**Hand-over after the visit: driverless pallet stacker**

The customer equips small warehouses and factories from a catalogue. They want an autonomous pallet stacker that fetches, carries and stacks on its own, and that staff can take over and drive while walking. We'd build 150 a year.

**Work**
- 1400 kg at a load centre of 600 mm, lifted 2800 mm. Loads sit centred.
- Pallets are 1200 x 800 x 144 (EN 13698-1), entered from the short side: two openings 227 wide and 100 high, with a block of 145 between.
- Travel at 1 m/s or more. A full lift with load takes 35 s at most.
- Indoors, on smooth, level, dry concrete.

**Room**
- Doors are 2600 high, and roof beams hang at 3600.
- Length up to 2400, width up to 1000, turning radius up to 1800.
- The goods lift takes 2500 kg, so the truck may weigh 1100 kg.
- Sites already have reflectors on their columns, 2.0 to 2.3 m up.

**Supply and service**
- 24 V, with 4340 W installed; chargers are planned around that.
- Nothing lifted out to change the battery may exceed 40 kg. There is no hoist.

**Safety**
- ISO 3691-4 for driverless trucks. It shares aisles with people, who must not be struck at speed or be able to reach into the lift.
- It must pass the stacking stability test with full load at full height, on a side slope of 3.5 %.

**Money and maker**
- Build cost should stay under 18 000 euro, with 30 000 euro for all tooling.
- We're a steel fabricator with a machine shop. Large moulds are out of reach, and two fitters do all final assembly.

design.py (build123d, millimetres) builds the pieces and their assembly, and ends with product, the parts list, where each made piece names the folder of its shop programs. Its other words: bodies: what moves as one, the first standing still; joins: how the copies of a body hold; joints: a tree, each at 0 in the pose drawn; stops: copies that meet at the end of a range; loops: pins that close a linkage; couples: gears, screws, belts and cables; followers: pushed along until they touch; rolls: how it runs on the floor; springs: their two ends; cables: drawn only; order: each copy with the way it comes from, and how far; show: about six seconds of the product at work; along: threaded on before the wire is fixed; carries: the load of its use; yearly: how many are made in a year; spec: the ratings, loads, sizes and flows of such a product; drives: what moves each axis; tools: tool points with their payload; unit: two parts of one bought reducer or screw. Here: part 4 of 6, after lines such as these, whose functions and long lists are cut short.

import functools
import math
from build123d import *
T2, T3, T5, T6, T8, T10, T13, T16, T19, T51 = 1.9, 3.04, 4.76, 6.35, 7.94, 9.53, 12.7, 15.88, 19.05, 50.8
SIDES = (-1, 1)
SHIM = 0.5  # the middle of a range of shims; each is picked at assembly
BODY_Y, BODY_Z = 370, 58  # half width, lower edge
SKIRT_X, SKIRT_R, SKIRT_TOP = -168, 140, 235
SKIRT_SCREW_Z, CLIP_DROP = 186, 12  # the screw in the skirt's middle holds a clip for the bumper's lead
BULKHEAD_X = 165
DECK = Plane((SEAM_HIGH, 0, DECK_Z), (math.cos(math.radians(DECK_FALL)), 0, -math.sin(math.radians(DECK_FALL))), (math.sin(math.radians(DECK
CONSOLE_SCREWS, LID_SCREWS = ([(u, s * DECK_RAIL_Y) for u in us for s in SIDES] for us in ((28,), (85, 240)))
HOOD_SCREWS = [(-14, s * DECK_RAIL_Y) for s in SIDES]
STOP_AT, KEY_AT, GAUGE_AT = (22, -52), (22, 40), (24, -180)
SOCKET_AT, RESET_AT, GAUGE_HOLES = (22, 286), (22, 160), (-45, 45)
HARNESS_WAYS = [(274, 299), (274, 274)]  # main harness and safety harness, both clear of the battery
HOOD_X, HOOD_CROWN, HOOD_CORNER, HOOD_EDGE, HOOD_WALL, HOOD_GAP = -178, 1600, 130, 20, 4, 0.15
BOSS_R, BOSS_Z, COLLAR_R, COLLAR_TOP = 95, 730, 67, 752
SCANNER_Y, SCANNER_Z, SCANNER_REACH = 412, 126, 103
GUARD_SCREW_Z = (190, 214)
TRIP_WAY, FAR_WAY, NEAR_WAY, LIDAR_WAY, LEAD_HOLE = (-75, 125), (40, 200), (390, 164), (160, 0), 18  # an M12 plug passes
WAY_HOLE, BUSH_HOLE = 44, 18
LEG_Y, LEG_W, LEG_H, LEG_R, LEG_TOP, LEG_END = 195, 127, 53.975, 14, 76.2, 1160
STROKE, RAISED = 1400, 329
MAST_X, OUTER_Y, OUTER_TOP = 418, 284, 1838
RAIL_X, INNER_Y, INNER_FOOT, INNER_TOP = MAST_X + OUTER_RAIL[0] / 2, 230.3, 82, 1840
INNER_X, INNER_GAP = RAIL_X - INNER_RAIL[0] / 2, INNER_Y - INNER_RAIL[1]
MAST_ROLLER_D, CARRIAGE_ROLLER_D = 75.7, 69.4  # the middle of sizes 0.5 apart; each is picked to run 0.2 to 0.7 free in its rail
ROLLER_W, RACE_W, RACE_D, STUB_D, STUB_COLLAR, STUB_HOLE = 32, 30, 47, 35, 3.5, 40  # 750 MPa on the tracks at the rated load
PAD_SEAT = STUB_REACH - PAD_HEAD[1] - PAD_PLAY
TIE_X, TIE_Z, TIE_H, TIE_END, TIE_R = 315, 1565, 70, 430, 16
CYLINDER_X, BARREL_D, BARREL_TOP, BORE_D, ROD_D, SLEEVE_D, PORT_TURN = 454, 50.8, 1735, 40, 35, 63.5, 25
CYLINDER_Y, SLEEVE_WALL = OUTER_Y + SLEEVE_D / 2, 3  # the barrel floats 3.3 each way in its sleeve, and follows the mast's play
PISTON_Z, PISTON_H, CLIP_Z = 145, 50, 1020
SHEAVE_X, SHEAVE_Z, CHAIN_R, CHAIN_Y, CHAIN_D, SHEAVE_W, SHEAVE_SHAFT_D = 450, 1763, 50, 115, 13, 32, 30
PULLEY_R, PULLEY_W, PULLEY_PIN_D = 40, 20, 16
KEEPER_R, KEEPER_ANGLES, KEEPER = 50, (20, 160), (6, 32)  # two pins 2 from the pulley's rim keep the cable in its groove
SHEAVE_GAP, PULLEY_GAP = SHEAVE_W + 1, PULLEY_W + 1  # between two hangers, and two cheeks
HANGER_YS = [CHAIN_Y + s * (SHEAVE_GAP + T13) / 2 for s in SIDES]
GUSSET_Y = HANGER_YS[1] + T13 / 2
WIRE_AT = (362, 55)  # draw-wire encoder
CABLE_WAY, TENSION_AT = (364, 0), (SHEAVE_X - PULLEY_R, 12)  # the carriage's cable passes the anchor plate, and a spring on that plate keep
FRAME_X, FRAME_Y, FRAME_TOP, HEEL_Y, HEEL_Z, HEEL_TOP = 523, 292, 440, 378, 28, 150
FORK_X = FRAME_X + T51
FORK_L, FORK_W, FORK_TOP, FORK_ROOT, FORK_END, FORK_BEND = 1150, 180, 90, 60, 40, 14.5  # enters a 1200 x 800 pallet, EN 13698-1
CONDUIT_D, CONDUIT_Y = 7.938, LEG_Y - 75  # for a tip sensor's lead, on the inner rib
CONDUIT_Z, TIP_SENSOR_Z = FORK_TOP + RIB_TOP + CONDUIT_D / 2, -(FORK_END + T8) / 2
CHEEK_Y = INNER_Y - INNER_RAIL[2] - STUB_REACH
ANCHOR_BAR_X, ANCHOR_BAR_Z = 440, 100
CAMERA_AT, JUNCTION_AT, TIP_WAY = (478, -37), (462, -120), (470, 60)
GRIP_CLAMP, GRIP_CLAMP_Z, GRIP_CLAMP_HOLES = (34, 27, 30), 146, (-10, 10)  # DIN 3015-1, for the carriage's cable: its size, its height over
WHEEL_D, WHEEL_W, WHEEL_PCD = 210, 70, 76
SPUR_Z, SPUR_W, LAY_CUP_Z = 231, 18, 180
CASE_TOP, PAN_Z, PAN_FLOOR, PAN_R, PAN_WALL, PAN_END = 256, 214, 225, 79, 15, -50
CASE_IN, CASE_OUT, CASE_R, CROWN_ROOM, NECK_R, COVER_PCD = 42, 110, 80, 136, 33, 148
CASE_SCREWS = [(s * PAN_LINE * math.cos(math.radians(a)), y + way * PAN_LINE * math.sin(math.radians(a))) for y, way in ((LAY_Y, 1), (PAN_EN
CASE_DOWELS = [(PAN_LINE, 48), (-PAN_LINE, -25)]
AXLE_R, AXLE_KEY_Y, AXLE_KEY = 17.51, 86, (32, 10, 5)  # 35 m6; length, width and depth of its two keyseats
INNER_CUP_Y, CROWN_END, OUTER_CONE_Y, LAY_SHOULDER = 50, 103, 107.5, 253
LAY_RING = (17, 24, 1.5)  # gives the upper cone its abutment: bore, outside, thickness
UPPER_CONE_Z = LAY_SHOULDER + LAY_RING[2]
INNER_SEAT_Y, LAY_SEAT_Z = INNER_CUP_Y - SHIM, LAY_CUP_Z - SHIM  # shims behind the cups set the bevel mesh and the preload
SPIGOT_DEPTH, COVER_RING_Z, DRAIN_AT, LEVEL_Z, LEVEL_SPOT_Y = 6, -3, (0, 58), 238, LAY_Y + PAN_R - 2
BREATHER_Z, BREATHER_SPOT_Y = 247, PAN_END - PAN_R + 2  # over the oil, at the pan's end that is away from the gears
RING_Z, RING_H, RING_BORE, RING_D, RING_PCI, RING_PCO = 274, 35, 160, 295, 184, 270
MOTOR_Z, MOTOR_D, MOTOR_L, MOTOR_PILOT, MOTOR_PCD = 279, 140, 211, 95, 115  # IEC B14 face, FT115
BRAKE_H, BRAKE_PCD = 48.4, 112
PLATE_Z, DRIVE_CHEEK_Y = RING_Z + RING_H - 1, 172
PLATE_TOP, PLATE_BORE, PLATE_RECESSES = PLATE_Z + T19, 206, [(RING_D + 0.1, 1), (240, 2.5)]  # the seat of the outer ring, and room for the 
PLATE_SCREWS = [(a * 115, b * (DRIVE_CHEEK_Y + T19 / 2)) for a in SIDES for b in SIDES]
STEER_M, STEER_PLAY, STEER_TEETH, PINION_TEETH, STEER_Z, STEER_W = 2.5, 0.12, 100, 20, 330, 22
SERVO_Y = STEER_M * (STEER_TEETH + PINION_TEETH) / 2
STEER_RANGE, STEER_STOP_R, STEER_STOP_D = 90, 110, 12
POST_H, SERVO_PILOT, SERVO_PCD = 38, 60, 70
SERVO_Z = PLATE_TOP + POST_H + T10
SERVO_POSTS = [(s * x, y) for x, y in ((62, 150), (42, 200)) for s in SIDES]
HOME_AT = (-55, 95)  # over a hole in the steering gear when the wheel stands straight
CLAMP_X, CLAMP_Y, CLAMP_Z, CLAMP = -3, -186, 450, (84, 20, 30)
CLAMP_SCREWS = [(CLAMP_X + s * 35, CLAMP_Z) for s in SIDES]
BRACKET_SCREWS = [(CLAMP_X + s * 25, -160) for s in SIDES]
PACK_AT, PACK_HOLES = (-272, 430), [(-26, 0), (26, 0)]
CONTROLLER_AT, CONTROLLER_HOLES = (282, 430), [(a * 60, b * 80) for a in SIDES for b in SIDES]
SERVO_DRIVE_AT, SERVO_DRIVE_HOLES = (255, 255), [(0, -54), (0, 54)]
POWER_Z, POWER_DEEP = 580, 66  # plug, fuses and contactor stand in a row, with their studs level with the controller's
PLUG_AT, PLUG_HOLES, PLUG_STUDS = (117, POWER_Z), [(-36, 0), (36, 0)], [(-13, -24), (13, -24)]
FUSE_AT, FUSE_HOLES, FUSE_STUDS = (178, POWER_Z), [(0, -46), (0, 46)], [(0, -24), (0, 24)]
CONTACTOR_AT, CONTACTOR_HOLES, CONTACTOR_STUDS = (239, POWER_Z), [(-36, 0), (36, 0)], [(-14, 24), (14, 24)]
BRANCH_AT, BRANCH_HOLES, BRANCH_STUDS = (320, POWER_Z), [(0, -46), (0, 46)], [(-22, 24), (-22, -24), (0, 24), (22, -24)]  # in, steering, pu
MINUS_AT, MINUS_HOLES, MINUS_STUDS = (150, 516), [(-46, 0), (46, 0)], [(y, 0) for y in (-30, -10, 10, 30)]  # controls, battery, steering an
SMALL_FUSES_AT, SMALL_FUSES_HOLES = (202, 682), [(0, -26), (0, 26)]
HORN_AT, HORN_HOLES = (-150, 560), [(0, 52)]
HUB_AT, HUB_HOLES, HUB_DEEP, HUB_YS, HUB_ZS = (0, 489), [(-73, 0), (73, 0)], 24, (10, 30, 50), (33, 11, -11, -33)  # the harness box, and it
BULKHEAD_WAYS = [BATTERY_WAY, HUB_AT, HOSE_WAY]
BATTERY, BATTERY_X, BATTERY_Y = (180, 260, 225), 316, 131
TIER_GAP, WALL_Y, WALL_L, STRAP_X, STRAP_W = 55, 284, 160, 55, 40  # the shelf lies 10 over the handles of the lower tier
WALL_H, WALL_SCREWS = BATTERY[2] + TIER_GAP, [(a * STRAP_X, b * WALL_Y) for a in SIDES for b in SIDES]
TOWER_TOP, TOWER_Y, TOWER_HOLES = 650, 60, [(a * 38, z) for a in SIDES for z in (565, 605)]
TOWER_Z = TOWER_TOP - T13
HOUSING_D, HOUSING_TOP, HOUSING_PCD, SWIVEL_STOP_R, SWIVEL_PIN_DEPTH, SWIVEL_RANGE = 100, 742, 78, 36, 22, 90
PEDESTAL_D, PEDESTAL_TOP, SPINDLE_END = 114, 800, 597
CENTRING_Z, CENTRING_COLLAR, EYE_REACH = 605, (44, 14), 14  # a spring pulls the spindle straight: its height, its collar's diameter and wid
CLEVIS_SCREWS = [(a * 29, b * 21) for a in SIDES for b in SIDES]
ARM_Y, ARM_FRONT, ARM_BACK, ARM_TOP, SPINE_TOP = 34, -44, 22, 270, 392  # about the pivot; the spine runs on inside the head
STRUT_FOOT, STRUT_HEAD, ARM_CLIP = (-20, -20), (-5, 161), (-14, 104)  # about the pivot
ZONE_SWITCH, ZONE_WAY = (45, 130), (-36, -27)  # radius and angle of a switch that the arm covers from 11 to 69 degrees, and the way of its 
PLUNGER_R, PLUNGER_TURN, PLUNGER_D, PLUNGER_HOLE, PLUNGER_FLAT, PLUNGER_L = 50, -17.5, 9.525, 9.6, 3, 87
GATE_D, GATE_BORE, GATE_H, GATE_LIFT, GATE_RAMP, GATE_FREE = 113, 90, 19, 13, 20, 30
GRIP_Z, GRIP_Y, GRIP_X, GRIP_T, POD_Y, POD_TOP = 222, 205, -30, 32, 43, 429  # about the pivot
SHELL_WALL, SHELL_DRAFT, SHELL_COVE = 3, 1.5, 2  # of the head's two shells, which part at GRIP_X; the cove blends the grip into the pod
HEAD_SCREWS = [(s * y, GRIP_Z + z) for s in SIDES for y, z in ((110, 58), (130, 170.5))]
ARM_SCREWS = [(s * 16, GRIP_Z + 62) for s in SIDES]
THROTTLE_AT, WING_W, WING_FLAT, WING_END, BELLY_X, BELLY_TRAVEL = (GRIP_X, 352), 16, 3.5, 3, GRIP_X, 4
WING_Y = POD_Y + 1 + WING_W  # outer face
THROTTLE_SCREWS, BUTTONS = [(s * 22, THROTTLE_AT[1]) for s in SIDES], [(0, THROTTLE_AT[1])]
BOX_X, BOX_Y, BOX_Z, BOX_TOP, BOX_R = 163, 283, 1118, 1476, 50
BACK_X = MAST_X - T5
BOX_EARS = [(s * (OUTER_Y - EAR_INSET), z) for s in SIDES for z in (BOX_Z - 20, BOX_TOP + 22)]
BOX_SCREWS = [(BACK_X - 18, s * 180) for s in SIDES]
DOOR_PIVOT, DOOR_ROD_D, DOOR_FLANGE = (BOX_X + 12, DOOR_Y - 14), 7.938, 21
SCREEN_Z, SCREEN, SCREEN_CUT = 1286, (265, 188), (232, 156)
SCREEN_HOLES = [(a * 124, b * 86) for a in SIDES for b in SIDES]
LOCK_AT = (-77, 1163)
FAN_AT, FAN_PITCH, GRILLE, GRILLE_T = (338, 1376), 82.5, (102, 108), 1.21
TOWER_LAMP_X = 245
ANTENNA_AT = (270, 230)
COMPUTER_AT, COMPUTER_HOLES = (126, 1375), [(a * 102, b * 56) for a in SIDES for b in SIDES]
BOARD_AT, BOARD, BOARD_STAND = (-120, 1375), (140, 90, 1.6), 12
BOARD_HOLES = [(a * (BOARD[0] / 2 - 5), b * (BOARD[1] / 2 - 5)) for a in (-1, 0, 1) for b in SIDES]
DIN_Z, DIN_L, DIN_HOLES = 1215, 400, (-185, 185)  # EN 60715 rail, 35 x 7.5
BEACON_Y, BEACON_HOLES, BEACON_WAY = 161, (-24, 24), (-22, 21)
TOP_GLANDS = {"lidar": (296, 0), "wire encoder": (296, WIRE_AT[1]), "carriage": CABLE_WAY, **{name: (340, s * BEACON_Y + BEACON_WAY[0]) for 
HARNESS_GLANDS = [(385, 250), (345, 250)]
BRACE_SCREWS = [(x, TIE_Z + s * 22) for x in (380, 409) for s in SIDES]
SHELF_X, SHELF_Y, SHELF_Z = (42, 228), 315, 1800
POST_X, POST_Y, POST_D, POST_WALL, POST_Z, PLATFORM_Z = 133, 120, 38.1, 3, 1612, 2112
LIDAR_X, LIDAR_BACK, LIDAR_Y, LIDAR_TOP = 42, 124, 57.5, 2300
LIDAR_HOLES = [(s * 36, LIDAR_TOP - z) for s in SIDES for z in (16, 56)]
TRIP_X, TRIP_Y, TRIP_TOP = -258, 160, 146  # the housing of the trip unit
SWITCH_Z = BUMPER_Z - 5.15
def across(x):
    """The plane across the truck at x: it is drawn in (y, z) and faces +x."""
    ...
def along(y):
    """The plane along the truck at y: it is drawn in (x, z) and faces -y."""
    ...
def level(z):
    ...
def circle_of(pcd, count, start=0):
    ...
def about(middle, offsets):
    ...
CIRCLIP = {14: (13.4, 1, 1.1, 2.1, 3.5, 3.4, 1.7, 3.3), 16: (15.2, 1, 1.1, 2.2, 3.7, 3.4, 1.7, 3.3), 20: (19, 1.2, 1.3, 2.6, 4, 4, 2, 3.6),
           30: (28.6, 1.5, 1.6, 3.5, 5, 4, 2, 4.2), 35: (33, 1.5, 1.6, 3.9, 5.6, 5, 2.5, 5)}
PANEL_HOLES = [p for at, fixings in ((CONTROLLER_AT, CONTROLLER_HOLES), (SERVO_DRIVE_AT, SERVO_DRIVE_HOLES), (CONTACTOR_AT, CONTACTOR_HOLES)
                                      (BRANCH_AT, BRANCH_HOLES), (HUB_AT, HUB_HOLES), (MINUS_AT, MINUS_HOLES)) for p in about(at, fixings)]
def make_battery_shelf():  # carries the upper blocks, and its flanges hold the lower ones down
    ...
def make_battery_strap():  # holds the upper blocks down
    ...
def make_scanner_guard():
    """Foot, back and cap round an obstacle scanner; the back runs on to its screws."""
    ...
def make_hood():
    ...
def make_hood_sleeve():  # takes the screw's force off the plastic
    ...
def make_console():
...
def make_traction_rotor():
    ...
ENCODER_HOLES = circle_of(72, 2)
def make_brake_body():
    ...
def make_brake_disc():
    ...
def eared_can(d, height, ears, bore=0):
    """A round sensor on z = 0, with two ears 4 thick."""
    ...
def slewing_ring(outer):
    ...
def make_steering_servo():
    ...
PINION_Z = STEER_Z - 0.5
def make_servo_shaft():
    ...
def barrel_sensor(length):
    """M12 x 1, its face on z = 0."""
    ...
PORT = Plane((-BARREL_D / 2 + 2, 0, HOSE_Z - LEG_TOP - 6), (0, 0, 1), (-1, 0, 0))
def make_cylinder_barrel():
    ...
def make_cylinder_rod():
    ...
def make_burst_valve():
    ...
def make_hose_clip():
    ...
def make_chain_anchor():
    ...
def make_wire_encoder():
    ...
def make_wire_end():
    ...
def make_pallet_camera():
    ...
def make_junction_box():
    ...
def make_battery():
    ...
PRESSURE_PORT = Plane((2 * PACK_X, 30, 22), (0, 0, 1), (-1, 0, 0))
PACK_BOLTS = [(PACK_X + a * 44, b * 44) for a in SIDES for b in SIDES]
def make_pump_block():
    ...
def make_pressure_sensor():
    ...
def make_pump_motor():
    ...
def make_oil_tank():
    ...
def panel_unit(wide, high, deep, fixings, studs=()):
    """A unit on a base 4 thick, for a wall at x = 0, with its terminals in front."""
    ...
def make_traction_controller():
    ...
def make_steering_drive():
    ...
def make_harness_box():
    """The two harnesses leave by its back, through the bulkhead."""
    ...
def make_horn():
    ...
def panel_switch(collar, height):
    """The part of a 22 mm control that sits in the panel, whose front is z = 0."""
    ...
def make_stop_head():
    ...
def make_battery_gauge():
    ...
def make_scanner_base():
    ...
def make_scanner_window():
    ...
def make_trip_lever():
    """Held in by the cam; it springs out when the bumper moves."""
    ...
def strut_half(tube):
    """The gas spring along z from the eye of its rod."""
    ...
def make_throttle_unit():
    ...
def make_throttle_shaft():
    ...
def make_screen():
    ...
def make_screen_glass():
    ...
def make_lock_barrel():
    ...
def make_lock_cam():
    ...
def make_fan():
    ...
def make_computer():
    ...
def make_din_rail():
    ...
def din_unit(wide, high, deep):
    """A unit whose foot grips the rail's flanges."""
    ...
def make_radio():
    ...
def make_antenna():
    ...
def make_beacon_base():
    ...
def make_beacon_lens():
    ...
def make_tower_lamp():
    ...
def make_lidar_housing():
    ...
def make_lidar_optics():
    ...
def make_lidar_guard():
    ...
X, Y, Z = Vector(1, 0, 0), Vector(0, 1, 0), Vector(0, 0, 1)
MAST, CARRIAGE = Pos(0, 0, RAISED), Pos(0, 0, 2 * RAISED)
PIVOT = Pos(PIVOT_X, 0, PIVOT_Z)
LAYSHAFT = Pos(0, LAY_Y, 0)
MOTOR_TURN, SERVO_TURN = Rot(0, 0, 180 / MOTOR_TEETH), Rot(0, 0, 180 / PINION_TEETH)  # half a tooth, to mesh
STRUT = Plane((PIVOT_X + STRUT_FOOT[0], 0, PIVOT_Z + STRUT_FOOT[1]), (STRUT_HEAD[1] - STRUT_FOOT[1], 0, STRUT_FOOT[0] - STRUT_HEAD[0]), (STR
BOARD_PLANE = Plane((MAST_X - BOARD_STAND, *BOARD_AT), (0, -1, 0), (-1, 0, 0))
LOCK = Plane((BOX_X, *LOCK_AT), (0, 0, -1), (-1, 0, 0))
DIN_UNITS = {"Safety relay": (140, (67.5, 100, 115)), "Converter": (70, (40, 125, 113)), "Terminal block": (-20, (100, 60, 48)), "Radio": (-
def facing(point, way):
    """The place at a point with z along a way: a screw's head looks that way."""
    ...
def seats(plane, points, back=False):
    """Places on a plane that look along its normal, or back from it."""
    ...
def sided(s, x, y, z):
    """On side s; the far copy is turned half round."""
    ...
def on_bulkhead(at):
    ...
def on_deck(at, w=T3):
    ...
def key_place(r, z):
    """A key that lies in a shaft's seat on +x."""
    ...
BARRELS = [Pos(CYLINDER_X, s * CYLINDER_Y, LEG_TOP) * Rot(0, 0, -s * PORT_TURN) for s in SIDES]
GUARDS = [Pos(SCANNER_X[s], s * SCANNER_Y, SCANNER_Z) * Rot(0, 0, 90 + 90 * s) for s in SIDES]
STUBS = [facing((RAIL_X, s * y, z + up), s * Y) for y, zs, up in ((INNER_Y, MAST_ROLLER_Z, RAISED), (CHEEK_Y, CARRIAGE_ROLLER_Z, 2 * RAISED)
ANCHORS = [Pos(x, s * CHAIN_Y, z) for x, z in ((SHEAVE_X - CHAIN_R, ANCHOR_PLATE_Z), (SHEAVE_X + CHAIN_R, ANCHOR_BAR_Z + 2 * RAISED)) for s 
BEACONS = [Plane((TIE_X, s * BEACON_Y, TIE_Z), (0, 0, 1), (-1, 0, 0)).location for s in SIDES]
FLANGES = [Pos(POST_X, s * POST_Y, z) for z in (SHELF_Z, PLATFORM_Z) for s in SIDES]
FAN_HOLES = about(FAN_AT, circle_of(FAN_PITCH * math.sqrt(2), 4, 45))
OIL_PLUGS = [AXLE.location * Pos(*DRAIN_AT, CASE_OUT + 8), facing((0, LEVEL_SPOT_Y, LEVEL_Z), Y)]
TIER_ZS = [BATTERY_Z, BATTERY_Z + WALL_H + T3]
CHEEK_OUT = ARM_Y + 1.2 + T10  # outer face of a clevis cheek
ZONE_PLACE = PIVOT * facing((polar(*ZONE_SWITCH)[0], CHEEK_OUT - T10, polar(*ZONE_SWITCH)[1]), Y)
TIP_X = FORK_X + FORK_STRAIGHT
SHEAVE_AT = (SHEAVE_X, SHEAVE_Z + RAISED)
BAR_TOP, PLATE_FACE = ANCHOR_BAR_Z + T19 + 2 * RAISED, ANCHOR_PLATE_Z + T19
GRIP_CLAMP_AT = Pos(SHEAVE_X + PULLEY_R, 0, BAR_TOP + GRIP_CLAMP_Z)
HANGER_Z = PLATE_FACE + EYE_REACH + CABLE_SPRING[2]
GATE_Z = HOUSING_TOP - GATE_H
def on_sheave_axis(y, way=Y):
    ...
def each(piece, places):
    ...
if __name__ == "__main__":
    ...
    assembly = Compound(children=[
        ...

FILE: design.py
        *each(make_trip_lever(), switch_seats()),  # Trip lever
        *each(cap_screw(3, 16), seats(level(SWITCH_Z + 10.3), switch_screws())),  # Switch screw
        Pos(0, 0, TRIP_TOP) * make_trip_lid(),  # Trip lid-1
        *each(cap_screw(6, 16), seats(level(TRIP_TOP + T5), TRIP_LID_SCREWS)),  # Trip lid screw
        Pos(SKIRT_X + T6, 0, SKIRT_SCREW_Z) * make_lead_clip(),  # Lead clip-1
        facing((SKIRT_X, 0, SKIRT_SCREW_Z), -X) * button_screw(6, 16),  # Skirt screw-1
        facing((SKIRT_X + T6 + 2, 0, SKIRT_SCREW_Z), X) * hex_nut(6, *NUT[6]),  # Skirt nut-1
        *each(make_scanner_guard(), GUARDS),  # Scanner guard
        *each(make_scanner_base(), [g * Pos(-8, 0, T3) for g in GUARDS]),  # Scanner base
        *each(make_scanner_window(), [g * Pos(-8, 0, T3) for g in GUARDS]),  # Scanner window
        *each(cap_screw(4, 8), [g * p for g in GUARDS for p in seats(level(0), [(-8 + s * 20, 0) for s in SIDES], True)]),  # Scanner screw
        *each(button_screw(6, 10), [g * p for g in GUARDS for p in seats(along(SCANNER_Y - BODY_Y - T3), [(-SCANNER_REACH, z - SCANNER_Z) for z in GUARD_SCREW_Z])]),  # Guard screw
        # Drive unit
        Pos(0, 0, 0) * make_gear_case(),  # Gear case-1
        *each(dowel(6, 20), seats(level(CASE_TOP - 12), CASE_DOWELS)),  # Case dowel
        AXLE.location * Pos(0, 0, INNER_SEAT_Y - 7.1) * ring(40, 62, 7),  # Axle seal-1
        AXLE.location * Pos(0, 0, INNER_SEAT_Y) * shim_ring(56, 72),  # Inner axle shim-1
        AXLE.location * Pos(0, 0, INNER_CUP_Y) * taper_cup(30207),  # Inner axle cup-1
        AXLE.location * Pos(0, 0, INNER_CUP_Y) * taper_cone(30207),  # Inner axle cone-1
        AXLE.location * make_wheel_axle(),  # Wheel axle-1
        *each(key(10, 8, 32), [AXLE.location * Rot(0, 0, turn) * key_place(AXLE_R - AXLE_KEY[2], AXLE_KEY_Y) for turn in (0, 180)]),  # Axle key
        AXLE.location * make_crown_wheel(),  # Crown wheel-1
        AXLE.location * Pos(0, 0, CROWN_END) * circlip(35),  # Axle circlip-1
        AXLE.location * Pos(0, 0, OUTER_CONE_Y + 16.25) * Rot(180, 0, 0) * taper_cone(30205),  # Outer axle cone-1
        AXLE.location * Pos(0, 0, OUTER_CONE_Y + 16.25) * Rot(180, 0, 0) * taper_cup(30205),  # Outer axle cup-1
        AXLE.location * Pos(0, 0, CASE_OUT) * make_case_cover(),  # Case cover-1
        AXLE.location * Pos(0, 0, OUTER_CONE_Y + 16.25) * shim_ring(42, 52),  # Outer axle shim-1
        AXLE.location * Pos(0, 0, CASE_OUT + COVER_RING_Z) * o_ring(132, 2),  # Cover O-ring-1
        *each(cap_screw(6, 20), seats(AXLE.offset(CASE_OUT + 8), circle_of(COVER_PCD, 6))),  # Cover screw
        *each(ring(10.2, 14, 1), OIL_PLUGS),  # Plug washer
        *each(make_oil_plug(), [p * Pos(0, 0, 1) for p in OIL_PLUGS]),  # Oil plug
        facing((0, BREATHER_SPOT_Y, BREATHER_Z), -Y) * make_breather_valve(),  # Breather valve-1
        AXLE.location * make_drive_wheel(),  # Drive wheel-1
        *each(cap_screw(10, 20), seats(AXLE.offset(18), circle_of(WHEEL_PCD, 5), True)),  # Wheel screw
        LAYSHAFT * Pos(0, 0, LAY_SEAT_Z) * shim_ring(37, 47),  # Lower lay shim-1
        LAYSHAFT * Pos(0, 0, LAY_CUP_Z) * taper_cup(30204),  # Lower lay cup-1
        LAYSHAFT * Pos(0, 0, LAY_CUP_Z) * taper_cone(30204),  # Lower lay cone-1
        LAYSHAFT * make_bevel_pinion(),  # Bevel pinion-1
        LAYSHAFT * key_place(6.5, SPUR_Z) * key(6, 6, 28),  # Lay key-1
        LAYSHAFT * Pos(0, 0, SPUR_Z) * make_lay_gear(),  # Lay gear-1
        LAYSHAFT * Pos(0, 0, SPUR_Z + SPUR_W) * circlip(20),  # Lay circlip-1
        LAYSHAFT * Pos(0, 0, LAY_SHOULDER) * ring(LAY_RING[0] + 0.1, *LAY_RING[1:]),  # Lay support ring-1
        LAYSHAFT * Pos(0, 0, UPPER_CONE_Z + 13.25) * Rot(180, 0, 0) * taper_cone(30203),  # Upper lay cone-1
        LAYSHAFT * Pos(0, 0, UPPER_CONE_Z + 13.25) * Rot(180, 0, 0) * taper_cup(30203),  # Upper lay cup-1
        LAYSHAFT * Pos(0, 0, UPPER_CONE_Z + 13.25) * shim_ring(28, 40),  # Upper lay shim-1
        Pos(0, 0, CASE_TOP) * make_case_lid(),  # Case lid-1
        Pos(0, 0, CASE_TOP) * ring(20, 35, 7),  # Motor seal-1
        *each(cap_screw(8, 20), seats(level(CASE_TOP + 7), CASE_SCREWS)),  # Case screw
        Pos(0, 0, MOTOR_Z) * make_traction_motor(),  # Traction motor-1
        Pos(0, 0, MOTOR_Z) * MOTOR_TURN * make_traction_rotor(),  # Traction rotor-1
        *each(cap_screw(8, 25), seats(level(CASE_TOP + 9), circle_of(MOTOR_PCD, 4, 45), True)),  # Motor screw
        MOTOR_TURN * key_place(4, SPUR_Z + SPUR_W - 8) * key(5, 5, 16),  # Motor key-1
        MOTOR_TURN * Pos(0, 0, SPUR_Z) * make_motor_pinion(),  # Motor pinion-1
        Pos(0, 0, SPUR_Z - 1) * circlip(14),  # Motor circlip-1
        MOTOR_TURN * key_place(6.5, MOTOR_Z + MOTOR_L + 11) * key(6, 6, 16),  # Brake key-1
        MOTOR_TURN * Pos(0, 0, MOTOR_Z + MOTOR_L) * make_brake_disc(),  # Brake disc-1
        Pos(0, 0, MOTOR_Z + MOTOR_L) * make_brake_body(),  # Brake body-1
        *each(cap_screw(6, 60), seats(level(MOTOR_Z + MOTOR_L + BRAKE_H), circle_of(BRAKE_PCD, 3, 90))),  # Brake screw
        Pos(0, 0, MOTOR_Z + MOTOR_L + BRAKE_H) * eared_can(58, 26, ENCODER_HOLES),  # Speed encoder-1
        *each(cap_screw(4, 10), seats(level(MOTOR_Z + MOTOR_L + BRAKE_H + 4), ENCODER_HOLES)),  # Encoder screw
        # Steering
        Pos(0, 0, RING_Z) * slewing_ring(True),  # Slewing outer ring-1
        Pos(0, 0, RING_Z) * slewing_ring(False),  # Slewing inner ring-1
        Pos(0, 0, PLATE_Z) * make_drive_plate(),  # Drive plate-1
        *each(cap_screw(10, 40), seats(level(RING_Z + 10.8), circle_of(RING_PCO, 12, 15), True)),  # Ring screw
        Pos(0, 0, STEER_Z) * make_steering_gear(),  # Steering gear-1
        Pos(0, -STEER_STOP_R, STEER_Z + STEER_W - 40) * dowel(STEER_STOP_D, 40),  # Steering stop pin-1
        *each(cap_screw(10, 60), seats(level(STEER_Z + STEER_W), circle_of(RING_PCI, 6, 30))),  # Gear screw
        *each(cap_screw(8, 90), seats(level(STEER_Z + STEER_W), circle_of(RING_PCI, 6))),  # Through screw
        Pos(0, 0, MOTOR_Z) * TERMINAL_PAD.location * make_terminal_box(),  # Terminal box-1
        *each(cap_screw(5, 45), [Pos(0, 0, MOTOR_Z) * p for p in seats(TERMINAL_PAD.offset(34), TERMINAL_HOLES)]),  # Terminal box screw
        *each(make_servo_post(), seats(level(PLATE_TOP), SERVO_POSTS)),  # Servo post
        Pos(0, 0, SERVO_Z - T10) * make_servo_plate(),  # Servo plate-1
        *each(cap_screw(8, 65), seats(level(SERVO_Z), SERVO_POSTS)),  # Post screw
        Pos(0, SERVO_Y, SERVO_Z) * make_steering_servo(),  # Steering servo-1
        Pos(0, SERVO_Y, SERVO_Z) * SERVO_TURN * make_servo_shaft(),  # Servo shaft-1
        *each(cap_screw(5, 20), seats(level(SERVO_Z - T10), about((0, SERVO_Y), circle_of(SERVO_PCD, 4, 45)), True)),  # Servo screw
        Pos(0, SERVO_Y, 0) * SERVO_TURN * key_place(6.5, PINION_Z + 12) * key(6, 6, 22),  # Servo key-1
        Pos(0, SERVO_Y, PINION_Z) * SERVO_TURN * make_steering_pinion(),  # Steering pinion-1
        Pos(0, SERVO_Y, PINION_Z - 1.2) * circlip(20),  # Servo circlip-1
        Pos(*HOME_AT, STEER_Z + STEER_W + 1.5) * barrel_sensor(50),  # Home switch-1
        Pos(*HOME_AT, SERVO_Z) * hex_nut(12, 18, 6),  # Home switch nut-1
        Pos(0, 0, 0) * make_cable_bracket(),  # Cable bracket-1
        *each(cap_screw(6, 16), seats(level(PLATE_TOP + T5), BRACKET_SCREWS)),  # Bracket screw
        Pos(CLAMP_X, CLAMP_Y, CLAMP_Z) * make_cable_clamp(),  # Cable clamp-1
        *each(cap_screw(6, 25), seats(along(CLAMP_Y + CLAMP[1] / 2), CLAMP_SCREWS, True)),  # Clamp screw
        *each(cap_screw(12, 40), seats(level(PLATE_TOP), PLATE_SCREWS)),  # Plate screw
        # Cylinders and inner mast
        *each(make_cylinder_barrel(), BARRELS),  # Cylinder barrel
        *each(make_cylinder_rod(), [Pos(CYLINDER_X, s * CYLINDER_Y, PISTON_Z + RAISED) for s in SIDES]),  # Cylinder rod
        *each(hex_nut(16, *NUT[16]), [Pos(CYLINDER_X, s * CYLINDER_Y, LEG_TOP - T19 - NUT[16][1]) for s in SIDES]),  # Cylinder nut
        *each(make_burst_valve(), [b * PORT.location for b in BARRELS]),  # Burst valve
        *each(make_hose_clip(), [Pos(CYLINDER_X, s * CYLINDER_Y, CLIP_Z) for s in SIDES]),  # Hose clip
        *each(make_inner_rail(), [MAST * sided(s, RAIL_X, INNER_Y, INNER_FOOT) for s in SIDES]),  # Inner rail
        MAST * Pos(INNER_X, 0, INNER_FOOT) * make_mast_foot_tie(),  # Mast foot tie-1
        MAST * Pos(0, 0, INNER_TOP) * make_head_plate(),  # Head plate-1
        MAST * Pos(0, 0, INNER_TOP + T16) * make_head_band(),  # Head band-1
        *each(make_sheave_hanger(), [MAST * Pos(SHEAVE_X, s * y, SHEAVE_Z) for y in reversed(HANGER_YS) for s in SIDES]),  # Sheave hanger
        *each(make_pulley_cheek(), [MAST * Pos(SHEAVE_X, s * (PULLEY_GAP + T6) / 2, SHEAVE_Z) for s in SIDES]),  # Pulley cheek
        *each(make_head_gusset(), [MAST * Pos(INNER_X, s * (INNER_GAP + GUSSET_Y) / 2, INNER_TOP) for s in SIDES]),  # Head gusset
        *each(make_roller_stub(), STUBS),  # Roller stub
        *each(ring(STUB_D, RACE_D, RACE_W), [p * Pos(0, 0, STUB_COLLAR) for p in STUBS[:4]]),  # Mast roller race
        *each(ring(STUB_D, RACE_D, RACE_W), [p * Pos(0, 0, STUB_COLLAR) for p in STUBS[4:]]),  # Carriage roller race
        *each(ring(RACE_D + 0.1, MAST_ROLLER_D, ROLLER_W), [p * Pos(0, 0, STUB_COLLAR + (RACE_W - ROLLER_W) / 2) for p in STUBS[:4]]),  # Mast roller
        *each(ring(RACE_D + 0.1, CARRIAGE_ROLLER_D, ROLLER_W), [p * Pos(0, 0, STUB_COLLAR + (RACE_W - ROLLER_W) / 2) for p in STUBS[4:]]),  # Carriage roller
        *each(circlip(STUB_D), [p * Pos(0, 0, STUB_COLLAR + RACE_W) for p in STUBS]),  # Roller circlip
        *each(make_thrust_pad(), [p * Pos(0, 0, PAD_SEAT) for p in STUBS]),  # Thrust pad
        *each(make_sheave(), [on_sheave_axis(s * CHAIN_Y) for s in SIDES]),  # Sheave
        *each(ring(SHEAVE_SHAFT_D, 34, 30), [on_sheave_axis(s * CHAIN_Y - 15) for s in SIDES]),  # Sheave bush
        *each(make_sheave_shaft(), [on_sheave_axis(s * CHAIN_Y) for s in SIDES]),  # Sheave shaft
        *each(circlip(SHEAVE_SHAFT_D), [on_sheave_axis(s * CHAIN_Y + t * SHEAVE_GRIP / 2, t * Y) for s in SIDES for t in SIDES]),  # Sheave circlip
        *each(set_screw(8, 25), [facing((SHEAVE_AT[0] - SHEAVE_SHAFT_D / 2 + 0.02 - 25, s * y, SHEAVE_AT[1]), -X) for y in HANGER_YS for s in SIDES]),  # Shaft screw
        on_sheave_axis(0) * make_cable_pulley(),  # Cable pulley-1
        on_sheave_axis(0) * make_pulley_pin(),  # Pulley pin-1
        *each(circlip(PULLEY_PIN_D), [on_sheave_axis(s * PULLEY_GRIP / 2, s * Y) for s in SIDES]),  # Pulley circlip
        *each(dowel(*KEEPER), seats(along(KEEPER[1] / 2), about(SHEAVE_AT, keeper_pins()))),  # Keeper pin
        *each(make_rod_screw(), [MAST * Pos(CYLINDER_X, s * CYLINDER_Y, INNER_TOP + T16) for s in SIDES]),  # Rod screw
        *each(make_chain_anchor(), ANCHORS),  # Chain anchor
        *each(hex_nut(16, *NUT[16]), [p * Pos(0, 0, z) for z in (T19, -NUT[16][1]) for p in ANCHORS]),  # Anchor nut
        Pos(*WIRE_AT, PLATE_FACE) * make_wire_encoder(),  # Wire encoder-1
        *each(cap_screw(6, 16), seats(level(PLATE_FACE + 4), about(WIRE_AT, [(0, -36), (0, 36)]))),  # Wire encoder screw
        MAST * Pos(*WIRE_AT, INNER_TOP) * make_wire_end(),  # Wire end-1
        Pos(*TENSION_AT, PLATE_FACE + EYE_REACH) * make_cable_spring(),  # Cable spring-1
        Pos(TENSION_AT[0], 0, HANGER_Z) * make_cable_hanger(),  # Cable hanger-1
        # Carriage
        CARRIAGE * Pos(FRAME_X, 0, 0) * make_carriage_beam(),  # Carriage beam-1
        *each(make_heel_plate(), [CARRIAGE * Pos(FRAME_X + T19 / 2, 0, 0) * Rot(0, 0, 90 - 90 * s) for s in SIDES]),  # Heel plate
        CARRIAGE * Pos(FRAME_X, 0, 0) * make_carriage_frame(),  # Carriage frame-1
        *each(make_carriage_cheek(), [CARRIAGE * Pos(RAIL_X, s * (CHEEK_Y - T19 / 2), 0) for s in SIDES]),  # Carriage cheek
        CARRIAGE * Pos(0, 0, ANCHOR_BAR_Z) * make_anchor_bar(),  # Anchor bar-1
        GRIP_CLAMP_AT * Pos(0, GRIP_CLAMP[1] / 2, -GRIP_CLAMP_Z) * make_cable_post(),  # Cable post-1
        GRIP_CLAMP_AT * cable_clamp(GRIP_CLAMP, [(0, 6)], GRIP_CLAMP_HOLES),  # Carriage clamp-1
        *each(cap_screw(6, 35), [GRIP_CLAMP_AT * facing((x, -GRIP_CLAMP[1] / 2, 0), -Y) for x in GRIP_CLAMP_HOLES]),  # Carriage clamp screw

        *each(make_fork(), [CARRIAGE * Pos(FORK_X, s * LEG_Y, FORK_TOP) for s in SIDES]),  # Fork
        *each(make_fork_rib(), [CARRIAGE * Pos(FORK_X, s * LEG_Y + t * (FORK_W / 2 - 1.5 * T10), FORK_TOP) for s in SIDES for t in SIDES]),  # Fork rib
        *each(make_fork_conduit(), [CARRIAGE * Pos(FORK_X, s * CONDUIT_Y, CONDUIT_Z) for s in SIDES]),  # Fork conduit
        *each(make_fork_tip(), [CARRIAGE * Pos(TIP_X, s * LEG_Y, FORK_TOP) for s in SIDES]),  # Fork tip
        *each(make_fork_nose(), [CARRIAGE * Pos(TIP_X, s * LEG_Y, FORK_TOP) for s in SIDES]),  # Fork nose
        *each(barrel_sensor(50), [CARRIAGE * facing((FORK_X + FORK_L - 1, s * LEG_Y, FORK_TOP + TIP_SENSOR_Z), -X) for s in SIDES]),  # Tip sensor
        *each(hex_nut(12, 18, 6), [CARRIAGE * Plane((FORK_X + FORK_L - T6, s * LEG_Y, FORK_TOP + TIP_SENSOR_Z), Y, -X).location for s in SIDES]),  # Tip sensor nut
        CARRIAGE * Pos(*CAMERA_AT, ANCHOR_BAR_Z + T19) * make_pallet_camera(),  # Pallet camera-1
        CARRIAGE * Pos(*JUNCTION_AT, ANCHOR_BAR_Z + T19) * make_junction_box(),  # Junction box-1
        *each(cap_screw(6, 30), seats(level(ANCHOR_BAR_Z + 2 * RAISED), [(x, y + s * 14) for x, y in (CAMERA_AT, JUNCTION_AT) for s in SIDES], True)),  # Camera screw
        # Under the hood
        on_bulkhead(PACK_AT) * make_pump_block(),  # Pump block-1
        on_bulkhead(PACK_AT) * make_pump_motor(),  # Pump motor-1
        on_bulkhead(PACK_AT) * make_oil_tank(),  # Oil tank-1
        *each(cap_screw(6, 90), [on_bulkhead(PACK_AT) * p for p in seats(level(41), PACK_BOLTS)]),  # Pack bolt
        *each(cap_screw(10, 20), seats(across(BULKHEAD_X + T10), about(PACK_AT, PACK_HOLES))),  # Pump screw
        on_bulkhead(PACK_AT) * PRESSURE_PORT.location * make_pressure_sensor(),  # Pressure sensor-1
        on_bulkhead(CONTROLLER_AT) * make_traction_controller(),  # Traction controller-1
        on_bulkhead(SERVO_DRIVE_AT) * make_steering_drive(),  # Steering drive-1
        on_bulkhead(CONTACTOR_AT) * panel_unit(54, 84, POWER_DEEP, CONTACTOR_HOLES, CONTACTOR_STUDS),  # Main contactor-1
        on_bulkhead(FUSE_AT) * panel_unit(30, 76, POWER_DEEP, FUSE_HOLES, FUSE_STUDS),  # Main fuse-1
        on_bulkhead(BRANCH_AT) * panel_unit(70, 76, POWER_DEEP, BRANCH_HOLES, BRANCH_STUDS),  # Branch fuses-1
        on_bulkhead(MINUS_AT) * panel_unit(76, 18, POWER_DEEP, MINUS_HOLES, MINUS_STUDS),  # Minus bar-1
        on_bulkhead(SMALL_FUSES_AT) * panel_unit(22, 38, 24, SMALL_FUSES_HOLES),  # Small fuses-1
        on_bulkhead(PLUG_AT) * panel_unit(54, 80, POWER_DEEP, PLUG_HOLES, PLUG_STUDS),  # Battery plug-1
        on_bulkhead(HUB_AT) * make_harness_box(),  # Harness box-1
        on_bulkhead(HORN_AT) * make_horn(),  # Horn-1
        *each(cap_screw(6, 12), seats(across(BULKHEAD_X - 4), PANEL_HOLES, True)),  # Panel screw
        *each(grommet(WAY_HOLE, 36, T10), seats(across(BULKHEAD_X), BULKHEAD_WAYS)),  # Bulkhead grommet
        *each(make_battery(), [Pos(BATTERY_X, s * BATTERY_Y, z) for z in TIER_ZS for s in SIDES]),  # Battery
        Pos(BATTERY_X, 0, TIER_ZS[1] - T3) * make_battery_shelf(),  # Battery shelf-1
        Pos(BATTERY_X + STRAP_X, 0, TIER_ZS[1]) * make_battery_strap(),  # Battery strap-1
        *each(cap_screw(8, 20), [Pos(BATTERY_X + x, y, TIER_ZS[1] + T3 * (x > 0)) for x, y in WALL_SCREWS]),  # Battery screw
        DECK.location * make_console(),  # Console-1
        DECK.location * make_battery_lid(),  # Battery lid-1
        *each(button_screw(6, 12), seats(DECK.offset(T3), CONSOLE_SCREWS + LID_SCREWS)),  # Deck screw
        on_deck(STOP_AT) * panel_switch(29.5, 11),  # Stop button-1
        on_deck(STOP_AT) * make_stop_head(),  # Stop button head-1
        on_deck(KEY_AT) * panel_switch(30, 9),  # Key switch-1
        on_deck(SOCKET_AT) * panel_switch(30, 6),  # Charging socket-1
        on_deck(RESET_AT) * panel_switch(29.5, 10),  # Reset button-1
        *each(ring(22, 29, 6), [*(on_deck(at, -6) for at in (STOP_AT, KEY_AT, SOCKET_AT, RESET_AT)), *seats(level(BOX_TOP - T2 - 6), [(TOWER_LAMP_X, 0), ANTENNA_AT])]),  # Panel nut
        on_deck(GAUGE_AT) * make_battery_gauge(),  # Battery gauge-1
        *each(button_screw(3, 8), [on_deck(GAUGE_AT) * Pos(0, v, 3) for v in GAUGE_HOLES]),  # Gauge screw
        *each(grommet(20, 15, T3), [on_deck(at, 0) for at in HARNESS_WAYS]),  # Lid grommet
        Pos(0, 0, 0) * make_hood(),  # Hood-1
        *each(make_hood_sleeve(), seats(DECK, HOOD_SCREWS)),  # Hood sleeve
        *each(button_screw(6, 16), seats(DECK.offset(HOOD_WALL + 1.5), HOOD_SCREWS)),  # Hood screw
        # Tiller
        Pos(0, 0, 0) * make_tiller_tower(),  # Tiller tower-1
        *each(cap_screw(10, 25), seats(across(BULKHEAD_X - T13), TOWER_HOLES, True)),  # Tower screw
        Pos(0, 0, TOWER_TOP) * make_tiller_housing(),  # Tiller housing-1
        Pos(0, 0, GATE_Z) * Rot(0, 0, GATE_TURN) * make_swivel_gate(),  # Swivel gate-1
        gate_pin_place(PLUNGER_TURN, GATE_Z + GATE_H / 2).location * dowel(*GATE_PIN),  # Gate pin-1
        Pos(*PLUNGER_AT, HOUSING_TOP - GATE_LIFT) * make_swivel_plunger(),  # Swivel plunger-1
        *each(cap_screw(8, 30), seats(level(TOWER_Z), circle_of(HOUSING_PCD, 4, 45), True)),  # Housing screw
        *each(ring(39.1, 55, 13), [Pos(0, 0, z) for z in (TOWER_TOP + 4, HOUSING_TOP - 13)]),  # Spindle outer ring
        *each(ring(30, 39, 13), [Pos(0, 0, z) for z in (TOWER_TOP + 4, HOUSING_TOP - 13)]),  # Spindle inner ring
        Pos(0, 0, HOUSING_TOP) * make_tiller_spindle(),  # Tiller spindle-1
        Pos(0, 0, TOWER_TOP + 2.5) * circlip(30),  # Spindle circlip-1
        *each(dowel(10, 30), seats(level(HOUSING_TOP - SWIVEL_PIN_DEPTH), swivel_stops()) + [Pos(-SWIVEL_STOP_R, 0, COLLAR_TOP + 1 + SWIVEL_PIN_DEPTH - 30)]),  # Swivel pin
        facing((0, 0, TOWER_Z), -Z) * eared_can(56, 20, circle_of(HOUSING_PCD, 2), 25.4),  # Tiller angle sensor-1
        *each(cap_screw(4, 12), seats(level(TOWER_Z - 4), circle_of(HOUSING_PCD, 2), True)),  # Angle sensor screw
        Pos(0, 0, CENTRING_Z) * make_spindle_collar(),  # Spindle collar-1
        facing((-22.5, 0, CENTRING_Z), -X) * set_screw(6, 10),  # Collar screw-1
        *each(make_spring_anchor(), [Plane((x + s * EYE_REACH, 0, CENTRING_Z), Z, -s * X).location for s, x in zip(SIDES, CENTRING_X)] + [Pos(*TENSION_AT, PLATE_FACE)]),  # Spring anchor
        facing((CENTRING_X[0], 0, CENTRING_Z), X) * make_centring_spring(),  # Centring spring-1
        Pos(0, 0, PEDESTAL_TOP) * make_clevis_base(),  # Clevis base-1
        PIVOT * Pos(0, T10 / 2 - CHEEK_OUT, 0) * make_clevis_cheek(),  # Clevis cheek-1
        PIVOT * Pos(0, CHEEK_OUT - T10 / 2, 0) * make_switch_cheek(),  # Switch cheek-1
        ZONE_PLACE * barrel_sensor(35),  # Brake-zone switch-1
        ZONE_PLACE * Pos(0, 0, T10) * hex_nut(12, 18, 6),  # Brake-zone switch nut-1
        PIVOT * along(CHEEK_OUT).location * Pos(*ZONE_WAY) * grommet(10, 5, T10),  # Cheek grommet-1
        *each(make_strut_lug(), [PIVOT * Pos(STRUT_FOOT[0], s * (3.3 + T5 / 2), STRUT_FOOT[1]) for s in SIDES]),  # Strut lug
        *each(dowel(10, 20), [PIVOT * facing((x, s * CHEEK_OUT, z), -s * Y) for x, z in TILLER_STOPS for s in SIDES]),  # Tiller stop pin
        *each(cap_screw(8, 25), seats(level(PEDESTAL_TOP + T10), CLEVIS_SCREWS)),  # Clevis screw
        PIVOT * make_tiller_arm(),  # Tiller arm-1
        PIVOT * make_arm_front(),  # Arm front-1
        PIVOT * Pos(ARM_CLIP[0], ARM_Y - T3, ARM_CLIP[1]) * make_cable_clip(),  # Cord grip-1
        *each(make_clinch_nut(), [PIVOT * p for p in seats(across(ARM_BACK - T3), ARM_SCREWS, True)]),  # Arm nut
        PIVOT * Rot(90, 0, 0) * make_pivot_boss(),  # Pivot boss-1
        PIVOT * Pos(0, PLUNGER_AT[1], 0) * make_tiller_cam(),  # Tiller cam-1
        *each(flanged_bush(17), [PIVOT * facing((0, s * ARM_Y, 0), s * Y) for s in SIDES]),  # Pivot bush
        PIVOT * Rot(90, 0, 0) * make_pivot_pin(),  # Pivot pin-1
        *each(circlip(16), [PIVOT * facing((0, s * (CHEEK_OUT + 0.15), 0), s * Y) for s in SIDES]),  # Pivot circlip
        STRUT.location * strut_half(True),  # Gas spring tube-1
        STRUT.location * strut_half(False),  # Gas spring rod-1
        PIVOT * facing((STRUT_HEAD[0], -35, STRUT_HEAD[1]), Y) * dowel(6, 70),  # Strut head pin-1
        PIVOT * facing((STRUT_FOOT[0], -8, STRUT_FOOT[1]), Y) * dowel(6, 16),  # Strut foot pin-1
        PIVOT * make_head_front(),  # Head front-1
        PIVOT * make_head_back(),  # Head back-1
        PIVOT * make_throttle_unit(),  # Throttle unit-1
        PIVOT * Pos(THROTTLE_AT[0], 0, THROTTLE_AT[1]) * make_throttle_shaft(),  # Throttle shaft-1
        *each(make_throttle_wing(), [PIVOT * Pos(THROTTLE_AT[0], s * (WING_Y - WING_W / 2), THROTTLE_AT[1]) * Rot(90 - 90 * s, 0, 0) for s in SIDES]),  # Throttle wing
        *each(button_screw(4, 10), [PIVOT * facing((THROTTLE_AT[0], s * WING_Y, THROTTLE_AT[1]), s * Y) for s in SIDES]),  # Wing screw
        PIVOT * Pos(BELLY_X, 0, POD_TOP) * make_belly_button(),  # Belly button-1
        PIVOT * Pos(BELLY_X, 0, MODULE[4]) * make_belly_spring(),  # Belly spring-1
        *each(make_head_screw(), [PIVOT * p for p in seats(across(GRIP_X + SHELL_WALL), HEAD_SCREWS)]),  # Head screw
        *each(button_screw(5, 12), [PIVOT * p for p in seats(across(POD_BACK), ARM_SCREWS)]),  # Arm screw
        *each(button_screw(4, 16), [PIVOT * p for p in seats(across(POD_BACK), THROTTLE_SCREWS)]),  # Throttle screw
        # Control box
        Pos(0, 0, 0) * make_box_back(),  # Box back-1
        *each(button_screw(6, 12), seats(across(BACK_X), BOX_EARS, True)),  # Box screw
        *each(ring(3, 4.2, BOARD_STAND), seats(across(MAST_X), about(BOARD_AT, BOARD_HOLES), True)),  # Board standoff
        BOARD_PLANE.location * make_io_board(),  # IO board-1
        *each(button_screw(3, 8), seats(BOARD_PLANE.offset(BOARD[2]), BOARD_HOLES)),  # Board screw
        Pos(BACK_X, *COMPUTER_AT) * make_computer(),  # Navigation computer-1
        *each(button_screw(4, 8), seats(across(BACK_X - 3), about(COMPUTER_AT, COMPUTER_HOLES), True)),  # Computer screw
        Pos(BACK_X, 0, DIN_Z) * make_din_rail(),  # DIN rail-1
        *each(button_screw(4, 6), seats(across(BACK_X - 1), [(y, DIN_Z) for y in DIN_HOLES], True)),  # DIN rail screw
        Pos(BACK_X, DIN_UNITS["Safety relay"][0], DIN_Z) * din_unit(*DIN_UNITS["Safety relay"][1]),  # Safety relay-1
        Pos(BACK_X, DIN_UNITS["Converter"][0], DIN_Z) * din_unit(*DIN_UNITS["Converter"][1]),  # Converter-1
        Pos(BACK_X, DIN_UNITS["Terminal block"][0], DIN_Z) * din_unit(*DIN_UNITS["Terminal block"][1]),  # Terminal block-1
        Pos(BACK_X, DIN_UNITS["Radio"][0], DIN_Z) * make_radio(),  # Radio-1
        Pos(0, 0, 0) * make_box_shell(),  # Box shell-1
        Pos(0, 0, BOX_TOP - T2) * make_box_top(),  # Box top-1
        Pos(0, 0, BOX_Z) * make_box_bottom(),  # Box bottom-1
        Pos(BOX_X + DOOR_FLANGE, LOCK_AT[0], BOX_Z + T2) * make_door_keeper(),  # Door keeper-1
        *each(button_screw(5, 8), seats(level(BOX_TOP), BOX_SCREWS) + seats(level(BOX_Z), BOX_SCREWS, True)),  # Shell screw
        *each(gland(16), seats(level(BOX_TOP), TOP_GLANDS.values())),  # Top gland
        *each(hex_nut(16, *GLAND[16][4:]), seats(level(BOX_TOP - T2), TOP_GLANDS.values(), True)),  # Top gland nut
        *each(gland(20), seats(level(BOX_Z), HARNESS_GLANDS, True)),  # Harness gland
        *each(hex_nut(20, *GLAND[20][4:]), seats(level(BOX_Z + T2), HARNESS_GLANDS)),  # Harness gland nut
        Pos(0, 0, 0) * make_box_door(),  # Box door-1
        Pos(*DOOR_PIVOT, BOX_Z + T2) * make_door_rod(),  # Door rod-1
        Pos(*DOOR_PIVOT, BOX_Z + T2) * make_door_spacer(),  # Door spacer-1
        facing((*DOOR_PIVOT, BOX_Z), -Z) * button_screw(4, 8),  # Door rod screw-1
        Pos(BOX_X, 0, SCREEN_Z) * make_screen(),  # Screen-1
        Pos(BOX_X, 0, SCREEN_Z) * make_screen_glass(),  # Screen glass-1
        *each(button_screw(4, 6), seats(across(BOX_X + T2), about((0, SCREEN_Z), SCREEN_HOLES))),  # Screen screw
        LOCK.location * make_lock_barrel(),  # Lock barrel-1
        LOCK.location * Pos(0, 0, -T2 - 3) * hex_nut(19, 22, 3),  # Lock nut-1
        LOCK.location * make_lock_cam(),  # Lock cam-1
        *each(make_fan_grille(), [along(y).location * Pos(*FAN_AT) for y in (-BOX_Y, T2 + 25 + GRILLE_T - BOX_Y)]),  # Fan grille
        along(T2 + 25 - BOX_Y).location * Pos(*FAN_AT) * make_fan(),  # Fan-1
        *each(button_screw(4, 35), seats(along(-BOX_Y - GRILLE_T), FAN_HOLES)),  # Fan screw
        *each(hex_nut(4, *NUT[4]), seats(along(T2 + 25 + GRILLE_T - BOX_Y), FAN_HOLES, True)),  # Fan nut
        Pos(TOWER_LAMP_X, 0, BOX_TOP) * make_tower_lamp(),  # Tower lamp-1
        Pos(*ANTENNA_AT, BOX_TOP) * make_antenna(),  # Antenna-1
        # Beacons and lidar tower
        *each(make_beacon_base(), BEACONS),  # Beacon base
        *each(make_beacon_lens(), BEACONS),  # Beacon lens
        *each(cap_screw(5, 20), seats(across(TIE_X + T10), [(s * BEACON_Y, TIE_Z + v) for s in SIDES for v in BEACON_HOLES])),  # Beacon screw
        *each(make_shelf_brace(), [Pos(0, s * (OUTER_Y + T10 + T6 / 2), 0) for s in SIDES]),  # Shelf brace
        *each(button_screw(8, 16), [facing((x, s * (OUTER_Y + T10 + T6), z), s * Y) for s in SIDES for x, z in BRACE_SCREWS]),  # Brace screw
        Pos(0, 0, SHELF_Z) * make_shelf(),  # Shelf-1
        *each(make_post_flange(), FLANGES),  # Post flange
        *each(button_screw(6, 16), seats(level(SHELF_Z + T6), flange_holes()) + seats(level(PLATFORM_Z + T6), flange_holes())),  # Flange screw
        *each(set_screw(8, 10), [f * key_place(POST_D / 2 + 10, -24) for f in FLANGES]),  # Flange set screw
        *each(make_lidar_post(), [Pos(POST_X, s * POST_Y, POST_Z) for s in SIDES]),  # Lidar post
        Pos(0, 0, PLATFORM_Z) * make_lidar_platform(),  # Lidar platform-1
        *each(grommet(LEAD_HOLE, 9, T6), [*seats(along(T6 - BODY_Y), [NEAR_WAY]), *seats(along(BODY_Y), [FAR_WAY]), Pos(*LIDAR_WAY, PLATFORM_Z), *seats(across(SKIRT_X), [TRIP_WAY])]),  # Lead grommet
        *each(make_cable_bush(), [Pos(*CABLE_WAY, PLATE_FACE), Pos(0, 0, PEDESTAL_TOP + T10), *(CARRIAGE * facing((*TIP_WAY, ANCHOR_BAR_Z + T19 * (s > 0)), s * Z) for s in SIDES)]),  # Cable bush
        Pos(0, 0, 0) * make_lidar_bracket(),  # Lidar bracket-1
        Pos(0, 0, 0) * make_lidar_housing(),  # Lidar housing-1
        Pos(0, 0, 0) * make_lidar_optics(),  # Lidar optics-1
        Pos(0, 0, 0) * make_lidar_guard(),  # Lidar guard-1
        *each(button_screw(6, 12), seats(across(LIDAR_BACK + T3), LIDAR_HOLES)),  # Lidar screw
    ])


# ---------------------------------------------------------------- Product

BLACK, ORANGE, ZINC = "#1d1d20 paint", "#f85f0c paint", "zinc steel"
S235, S355, C45, ALLOY, DC01, INOX, ALUMINIUM = "mild steel S235", "structural steel S355", "steel C45", "alloy steel 42CrMo4", "steel DC01", "stainless steel 304", "aluminium 6061-T6"
PITCH = {3: 0.5, 4: 0.7, 5: 0.8, 6: 1, 8: 1.25, 10: 1.5, 12: 1.75, 16: 2}


def made(material, finish, *names):
    return {name: {"folder": name.lower().replace(" ", "_"), "material": material, "finish": finish} for name in names}


def standard(size, *names):
    return {name: {"bought": size} for name in names}


def unit(what, material, parts):
    """The parts of a bought unit: finish, grams and, if any, threads."""
    return {name: {"bought": what, "material": material, "finish": finish, "grams": grams, **({"threads": sum(threads, [])} if threads else {})} for name, (finish, grams, *threads) in parts.items()}


def threads(plane, points, d, depth, male=False, pitch=None):
    return [{"male": male, "d": d, "pitch": pitch or PITCH[d], "from": list(plane.from_local_coords((u, v, 0))), "to": list(plane.from_local_coords((u, v, depth)))} for u, v in points]


def axial(d, z0, z1, male=False, pitch=None):
    return threads(level(z0), [(0, 0)], d, z1 - z0, male, pitch)


def taper_bearing(number, name, grams):
    return unit("taper roller bearing {}, {} x {} x {}".format(number, *TAPER[number]), "bearing steel 100Cr6", {f"{name} cup": ("ground steel", round(grams / 3)), f"{name} cone": ("ground steel", round(2 * grams / 3))})


PIECES = {
    **made(S355, BLACK, "Leg", "Leg cap", "Leg cheek", "Leg nose", "Front bulkhead", "Rear bulkhead", "Foot plate", "Outer rail", "Drive cheek", "Caster deck", "Anchor plate", "Inner rail", "Mast foot tie", "Head plate", "Sheave hanger", "Head gusset",
           "Mast tie", "Roller stub", "Carriage beam", "Heel plate", "Carriage frame", "Carriage cheek", "Anchor bar", "Drive plate"),
    **made(S355, "#3a3b3d paint", "Fork", "Fork rib", "Fork tip", "Fork nose"), **made(S235, "#3a3b3d paint", "Fork conduit"),
    **made(S235, BLACK, "Battery floor", "Battery stop", "Battery wall", "Battery shelf", "Battery strap", "Cable bracket", "Side plate", "Skirt", "Hood tab", "Deck rail", "Cylinder sleeve", "Trip housing", "Switch shelf", "Trip post", "Bar bracket", "Side bar", "Head band", "Trip lid", "Scanner guard", "Servo plate",
           "Tiller tower", "Clevis base", "Clevis cheek", "Switch cheek", "Strut lug", "Tiller arm", "Arm front", "Pivot boss", "Box back", "Shelf brace", "Shelf", "Lidar platform", "Lidar bracket", "Mast guard strip", "Pulley cheek", "Cable post"),
    **made(S235, ORANGE, "Console", "Battery lid", "Door keeper"),
    **made(DC01, ORANGE, "Box shell", "Box top", "Box bottom", "Box door"),
    **made(S235, ZINC, "Servo post", "Bumper cam", "Rod guide", "Hood sleeve", "Spindle collar"),
    **made(C45, "chrome", "Bumper rod"),
    **made("wear steel 450 HB", BLACK, "Tiller cam"),
    **made(S355, "blackened steel", "Case lid", "Case cover", "Tiller spindle"),
    **made(C45, "blackened steel", "Load axle", "Sheave shaft", "Sheave", "Pivot pin", "Pulley pin"),
    **made(ALLOY, "blackened steel", "Wheel axle", "Motor pinion", "Lay gear", "Steering gear", "Steering pinion", "Swivel gate", "Swivel plunger"),
    **made("ductile iron", "dark grey paint", "Gear case"),
    **made(INOX, "brushed stainless steel", "Bumper strip", "Bumper web", "Rod socket", "Lidar post", "Fan grille", "Door rod"),
    **made(ALUMINIUM, BLACK, "Tiller housing", "Post flange"),
    **made("acetal (POM)", "black plastic", "Thrust pad", "Cable pulley", "Door spacer"),
    **made("ABS", "#f85f0c plastic", "Hood"), **made("PC", "clear", "Mast guard"),
    **made("PC-ABS", "#1a1a1d plastic", "Head front", "Head back"),
    **made("PA12", "#c8231e plastic", "Belly button"), **made("PA12", "#3a3a40 plastic", "Throttle wing"),
    **made("spring steel", "steel", "Bumper spring", "Belly spring", "Centring spring", "Cable spring"),
    **made("FR4", "green", "IO board"),
    **standard("ISO4762 M3x16", "Switch screw"), **standard("ISO4762 M4x8", "Scanner screw"), **standard("ISO4762 M4x10", "Encoder screw"), **standard("ISO4762 M4x12", "Angle sensor screw"),
    **standard("ISO4762 M5x12", "Guide screw"), **standard("ISO4762 M5x20", "Beacon screw", "Servo screw"), **standard("ISO4762 M5x45", "Terminal box screw"), **standard("TAPPING 3.5x13", "Head screw"),
    **standard("ISO4762 M6x12", "Panel screw"), **standard("ISO4762 M6x16", "Wire encoder screw", "Trip lid screw", "Bracket screw"), **standard("ISO4762 M6x20", "Cover screw"), **standard("ISO4762 M6x25", "Clamp screw"), **standard("ISO4762 M6x30", "Camera screw"),
    **standard("ISO4762 M6x35", "Carriage clamp screw"), **standard("ISO4762 M6x60", "Brake screw"), **standard("ISO4762 M6x90", "Pack bolt"),
    **standard("ISO4762 M8x16", "Caster screw"), **standard("ISO4762 M8x20", "Battery screw", "Case screw"), **standard("ISO4762 M8x25", "Motor screw", "Clevis screw"), **standard("ISO4762 M8x30", "Housing screw"), **standard("ISO4762 M8x65", "Post screw"), **standard("ISO4762 M8x90", "Through screw"),
    **standard("ISO4762 M10x20", "Wheel screw", "Pump screw"), **standard("ISO4762 M10x25", "Tower screw"), **standard("ISO4762 M10x40", "Ring screw"), **standard("ISO4762 M10x60", "Gear screw"), **standard("ISO4762 M12x40", "Plate screw"),
    **standard("ISO7380 M3x8", "Board screw", "Gauge screw"), **standard("ISO7380 M4x6", "DIN rail screw", "Screen screw"), **standard("ISO7380 M4x8", "Computer screw", "Door rod screw"),
    **standard("ISO7380 M4x16", "Throttle screw"), **standard("ISO7380 M4x35", "Fan screw"), **standard("ISO7380 M5x12", "Arm screw"), **standard("ISO7380 M5x8", "Shell screw", "Mast guard screw"), **standard("ISO7380 M6x10", "Guard screw"), **standard("ISO7380 M6x12", "Lidar screw", "Deck screw"), **standard("ISO7380 M6x16", "Hood screw", "Flange screw", "Skirt screw"),
    **standard("ISO7380 M6x12", "Box screw"), "Brace screw": {"bought": "ISO7380 M8x16", "finish": "stainless steel"}, **standard("ISO10642 M12x35", "Rod screw"), **standard("ISO7380 M4x10", "Wing screw"), **standard("ISO4026 M6x10", "Collar screw"), **standard("ISO4026 M8x10", "Flange set screw"), **standard("ISO4026 M8x25", "Shaft screw"),
    **standard("ISO4032 M4", "Fan nut"), **standard("ISO4032 M6", "Skirt nut"), **standard("ISO4032 M16", "Anchor nut", "Cylinder nut"), **standard("STANDOFF M3x12", "Board standoff"), **standard("CLINCH M5", "Arm nut"), **standard("ORING 132x2", "Cover O-ring"),
    **standard("ISO2338 6x16", "Strut foot pin"), **standard("ISO2338 6x20", "Case dowel", "Gate pin"), **standard("ISO2338 6x32", "Keeper pin"), **standard("ISO2338 5x28", "Cross pin"),
    **{name: {"bought": f"hardened dowel pin {size}, steel, ISO 8734", "material": "hardened steel, 60 HRC", "finish": "ground steel"} for name, size in
       {"Steering stop pin": "12 m6 x 40", "Swivel pin": "10 m6 x 30", "Tiller stop pin": "10 m6 x 20", "Strut head pin": "6 m6 x 70"}.items()},
    **{f"{name} shim": {"bought": f"shim ring {size} x {SHIM}, steel, DIN 988", "material": "steel", "finish": "steel"} for name, size in
       {"Inner axle": "56 x 72", "Outer axle": "42 x 52", "Lower lay": "37 x 47", "Upper lay": "28 x 40"}.items()},
    "Lay support ring": {"bought": "support ring {} x {} x {}, hardened, DIN 988".format(*LAY_RING), "material": "spring steel", "finish": "steel"},

    **{name: {"bought": "shaft circlip DIN 471 {0} x {2}, groove {1} x {3}".format(d, *CIRCLIP[d]), "material": "spring steel", "finish": "blackened spring steel"} for name, d in
       {"Load axle circlip": 20, "Axle circlip": 35, "Lay circlip": 20, "Motor circlip": 14, "Servo circlip": 20, "Roller circlip": STUB_D, "Sheave circlip": SHEAVE_SHAFT_D, "Pulley circlip": PULLEY_PIN_D, "Spindle circlip": 30, "Pivot circlip": 16}.items()},
    **{name: {"bought": f"parallel key DIN 6885 A {size}", "material": C45, "finish": "steel"} for name, size in
       {"Axle key": "10 x 8 x 32", "Lay key": "6 x 6 x 28", "Motor key": "5 x 5 x 16", "Brake key": "6 x 6 x 16", "Servo key": "6 x 6 x 22"}.items()},
    **taper_bearing(30207, "Inner axle", 320), **taper_bearing(30205, "Outer axle", 150), **taper_bearing(30204, "Lower lay", 120), **taper_bearing(30203, "Upper lay", 75),
    **unit("ball bearing 6006-2RS, 30 x 55 x 13", "bearing steel", {"Spindle outer ring": ("ground steel", 75), "Spindle inner ring": ("ground steel", 42)}),
    **unit("mast roller bearing 35 x 75.7 x 32, two rows, sealed, static 65 kN", "bearing steel", {"Mast roller": ("ground steel", 675), "Mast roller race": ("ground steel", 178)}),
    **unit("mast roller bearing 35 x 69.4 x 32, two rows, sealed, static 58 kN", "bearing steel", {"Carriage roller": ("ground steel", 500), "Carriage roller race": ("ground steel", 178)}),
    **unit("bolted crossed roller bearing 160 x 295 x 35, static 173 kN", "bearing steel", {"Slewing outer ring": ("ground steel", 6546), "Slewing inner ring": ("ground steel", 4854, threads(level(0), circle_of(RING_PCI, 6, 30), 10, RING_H))}),
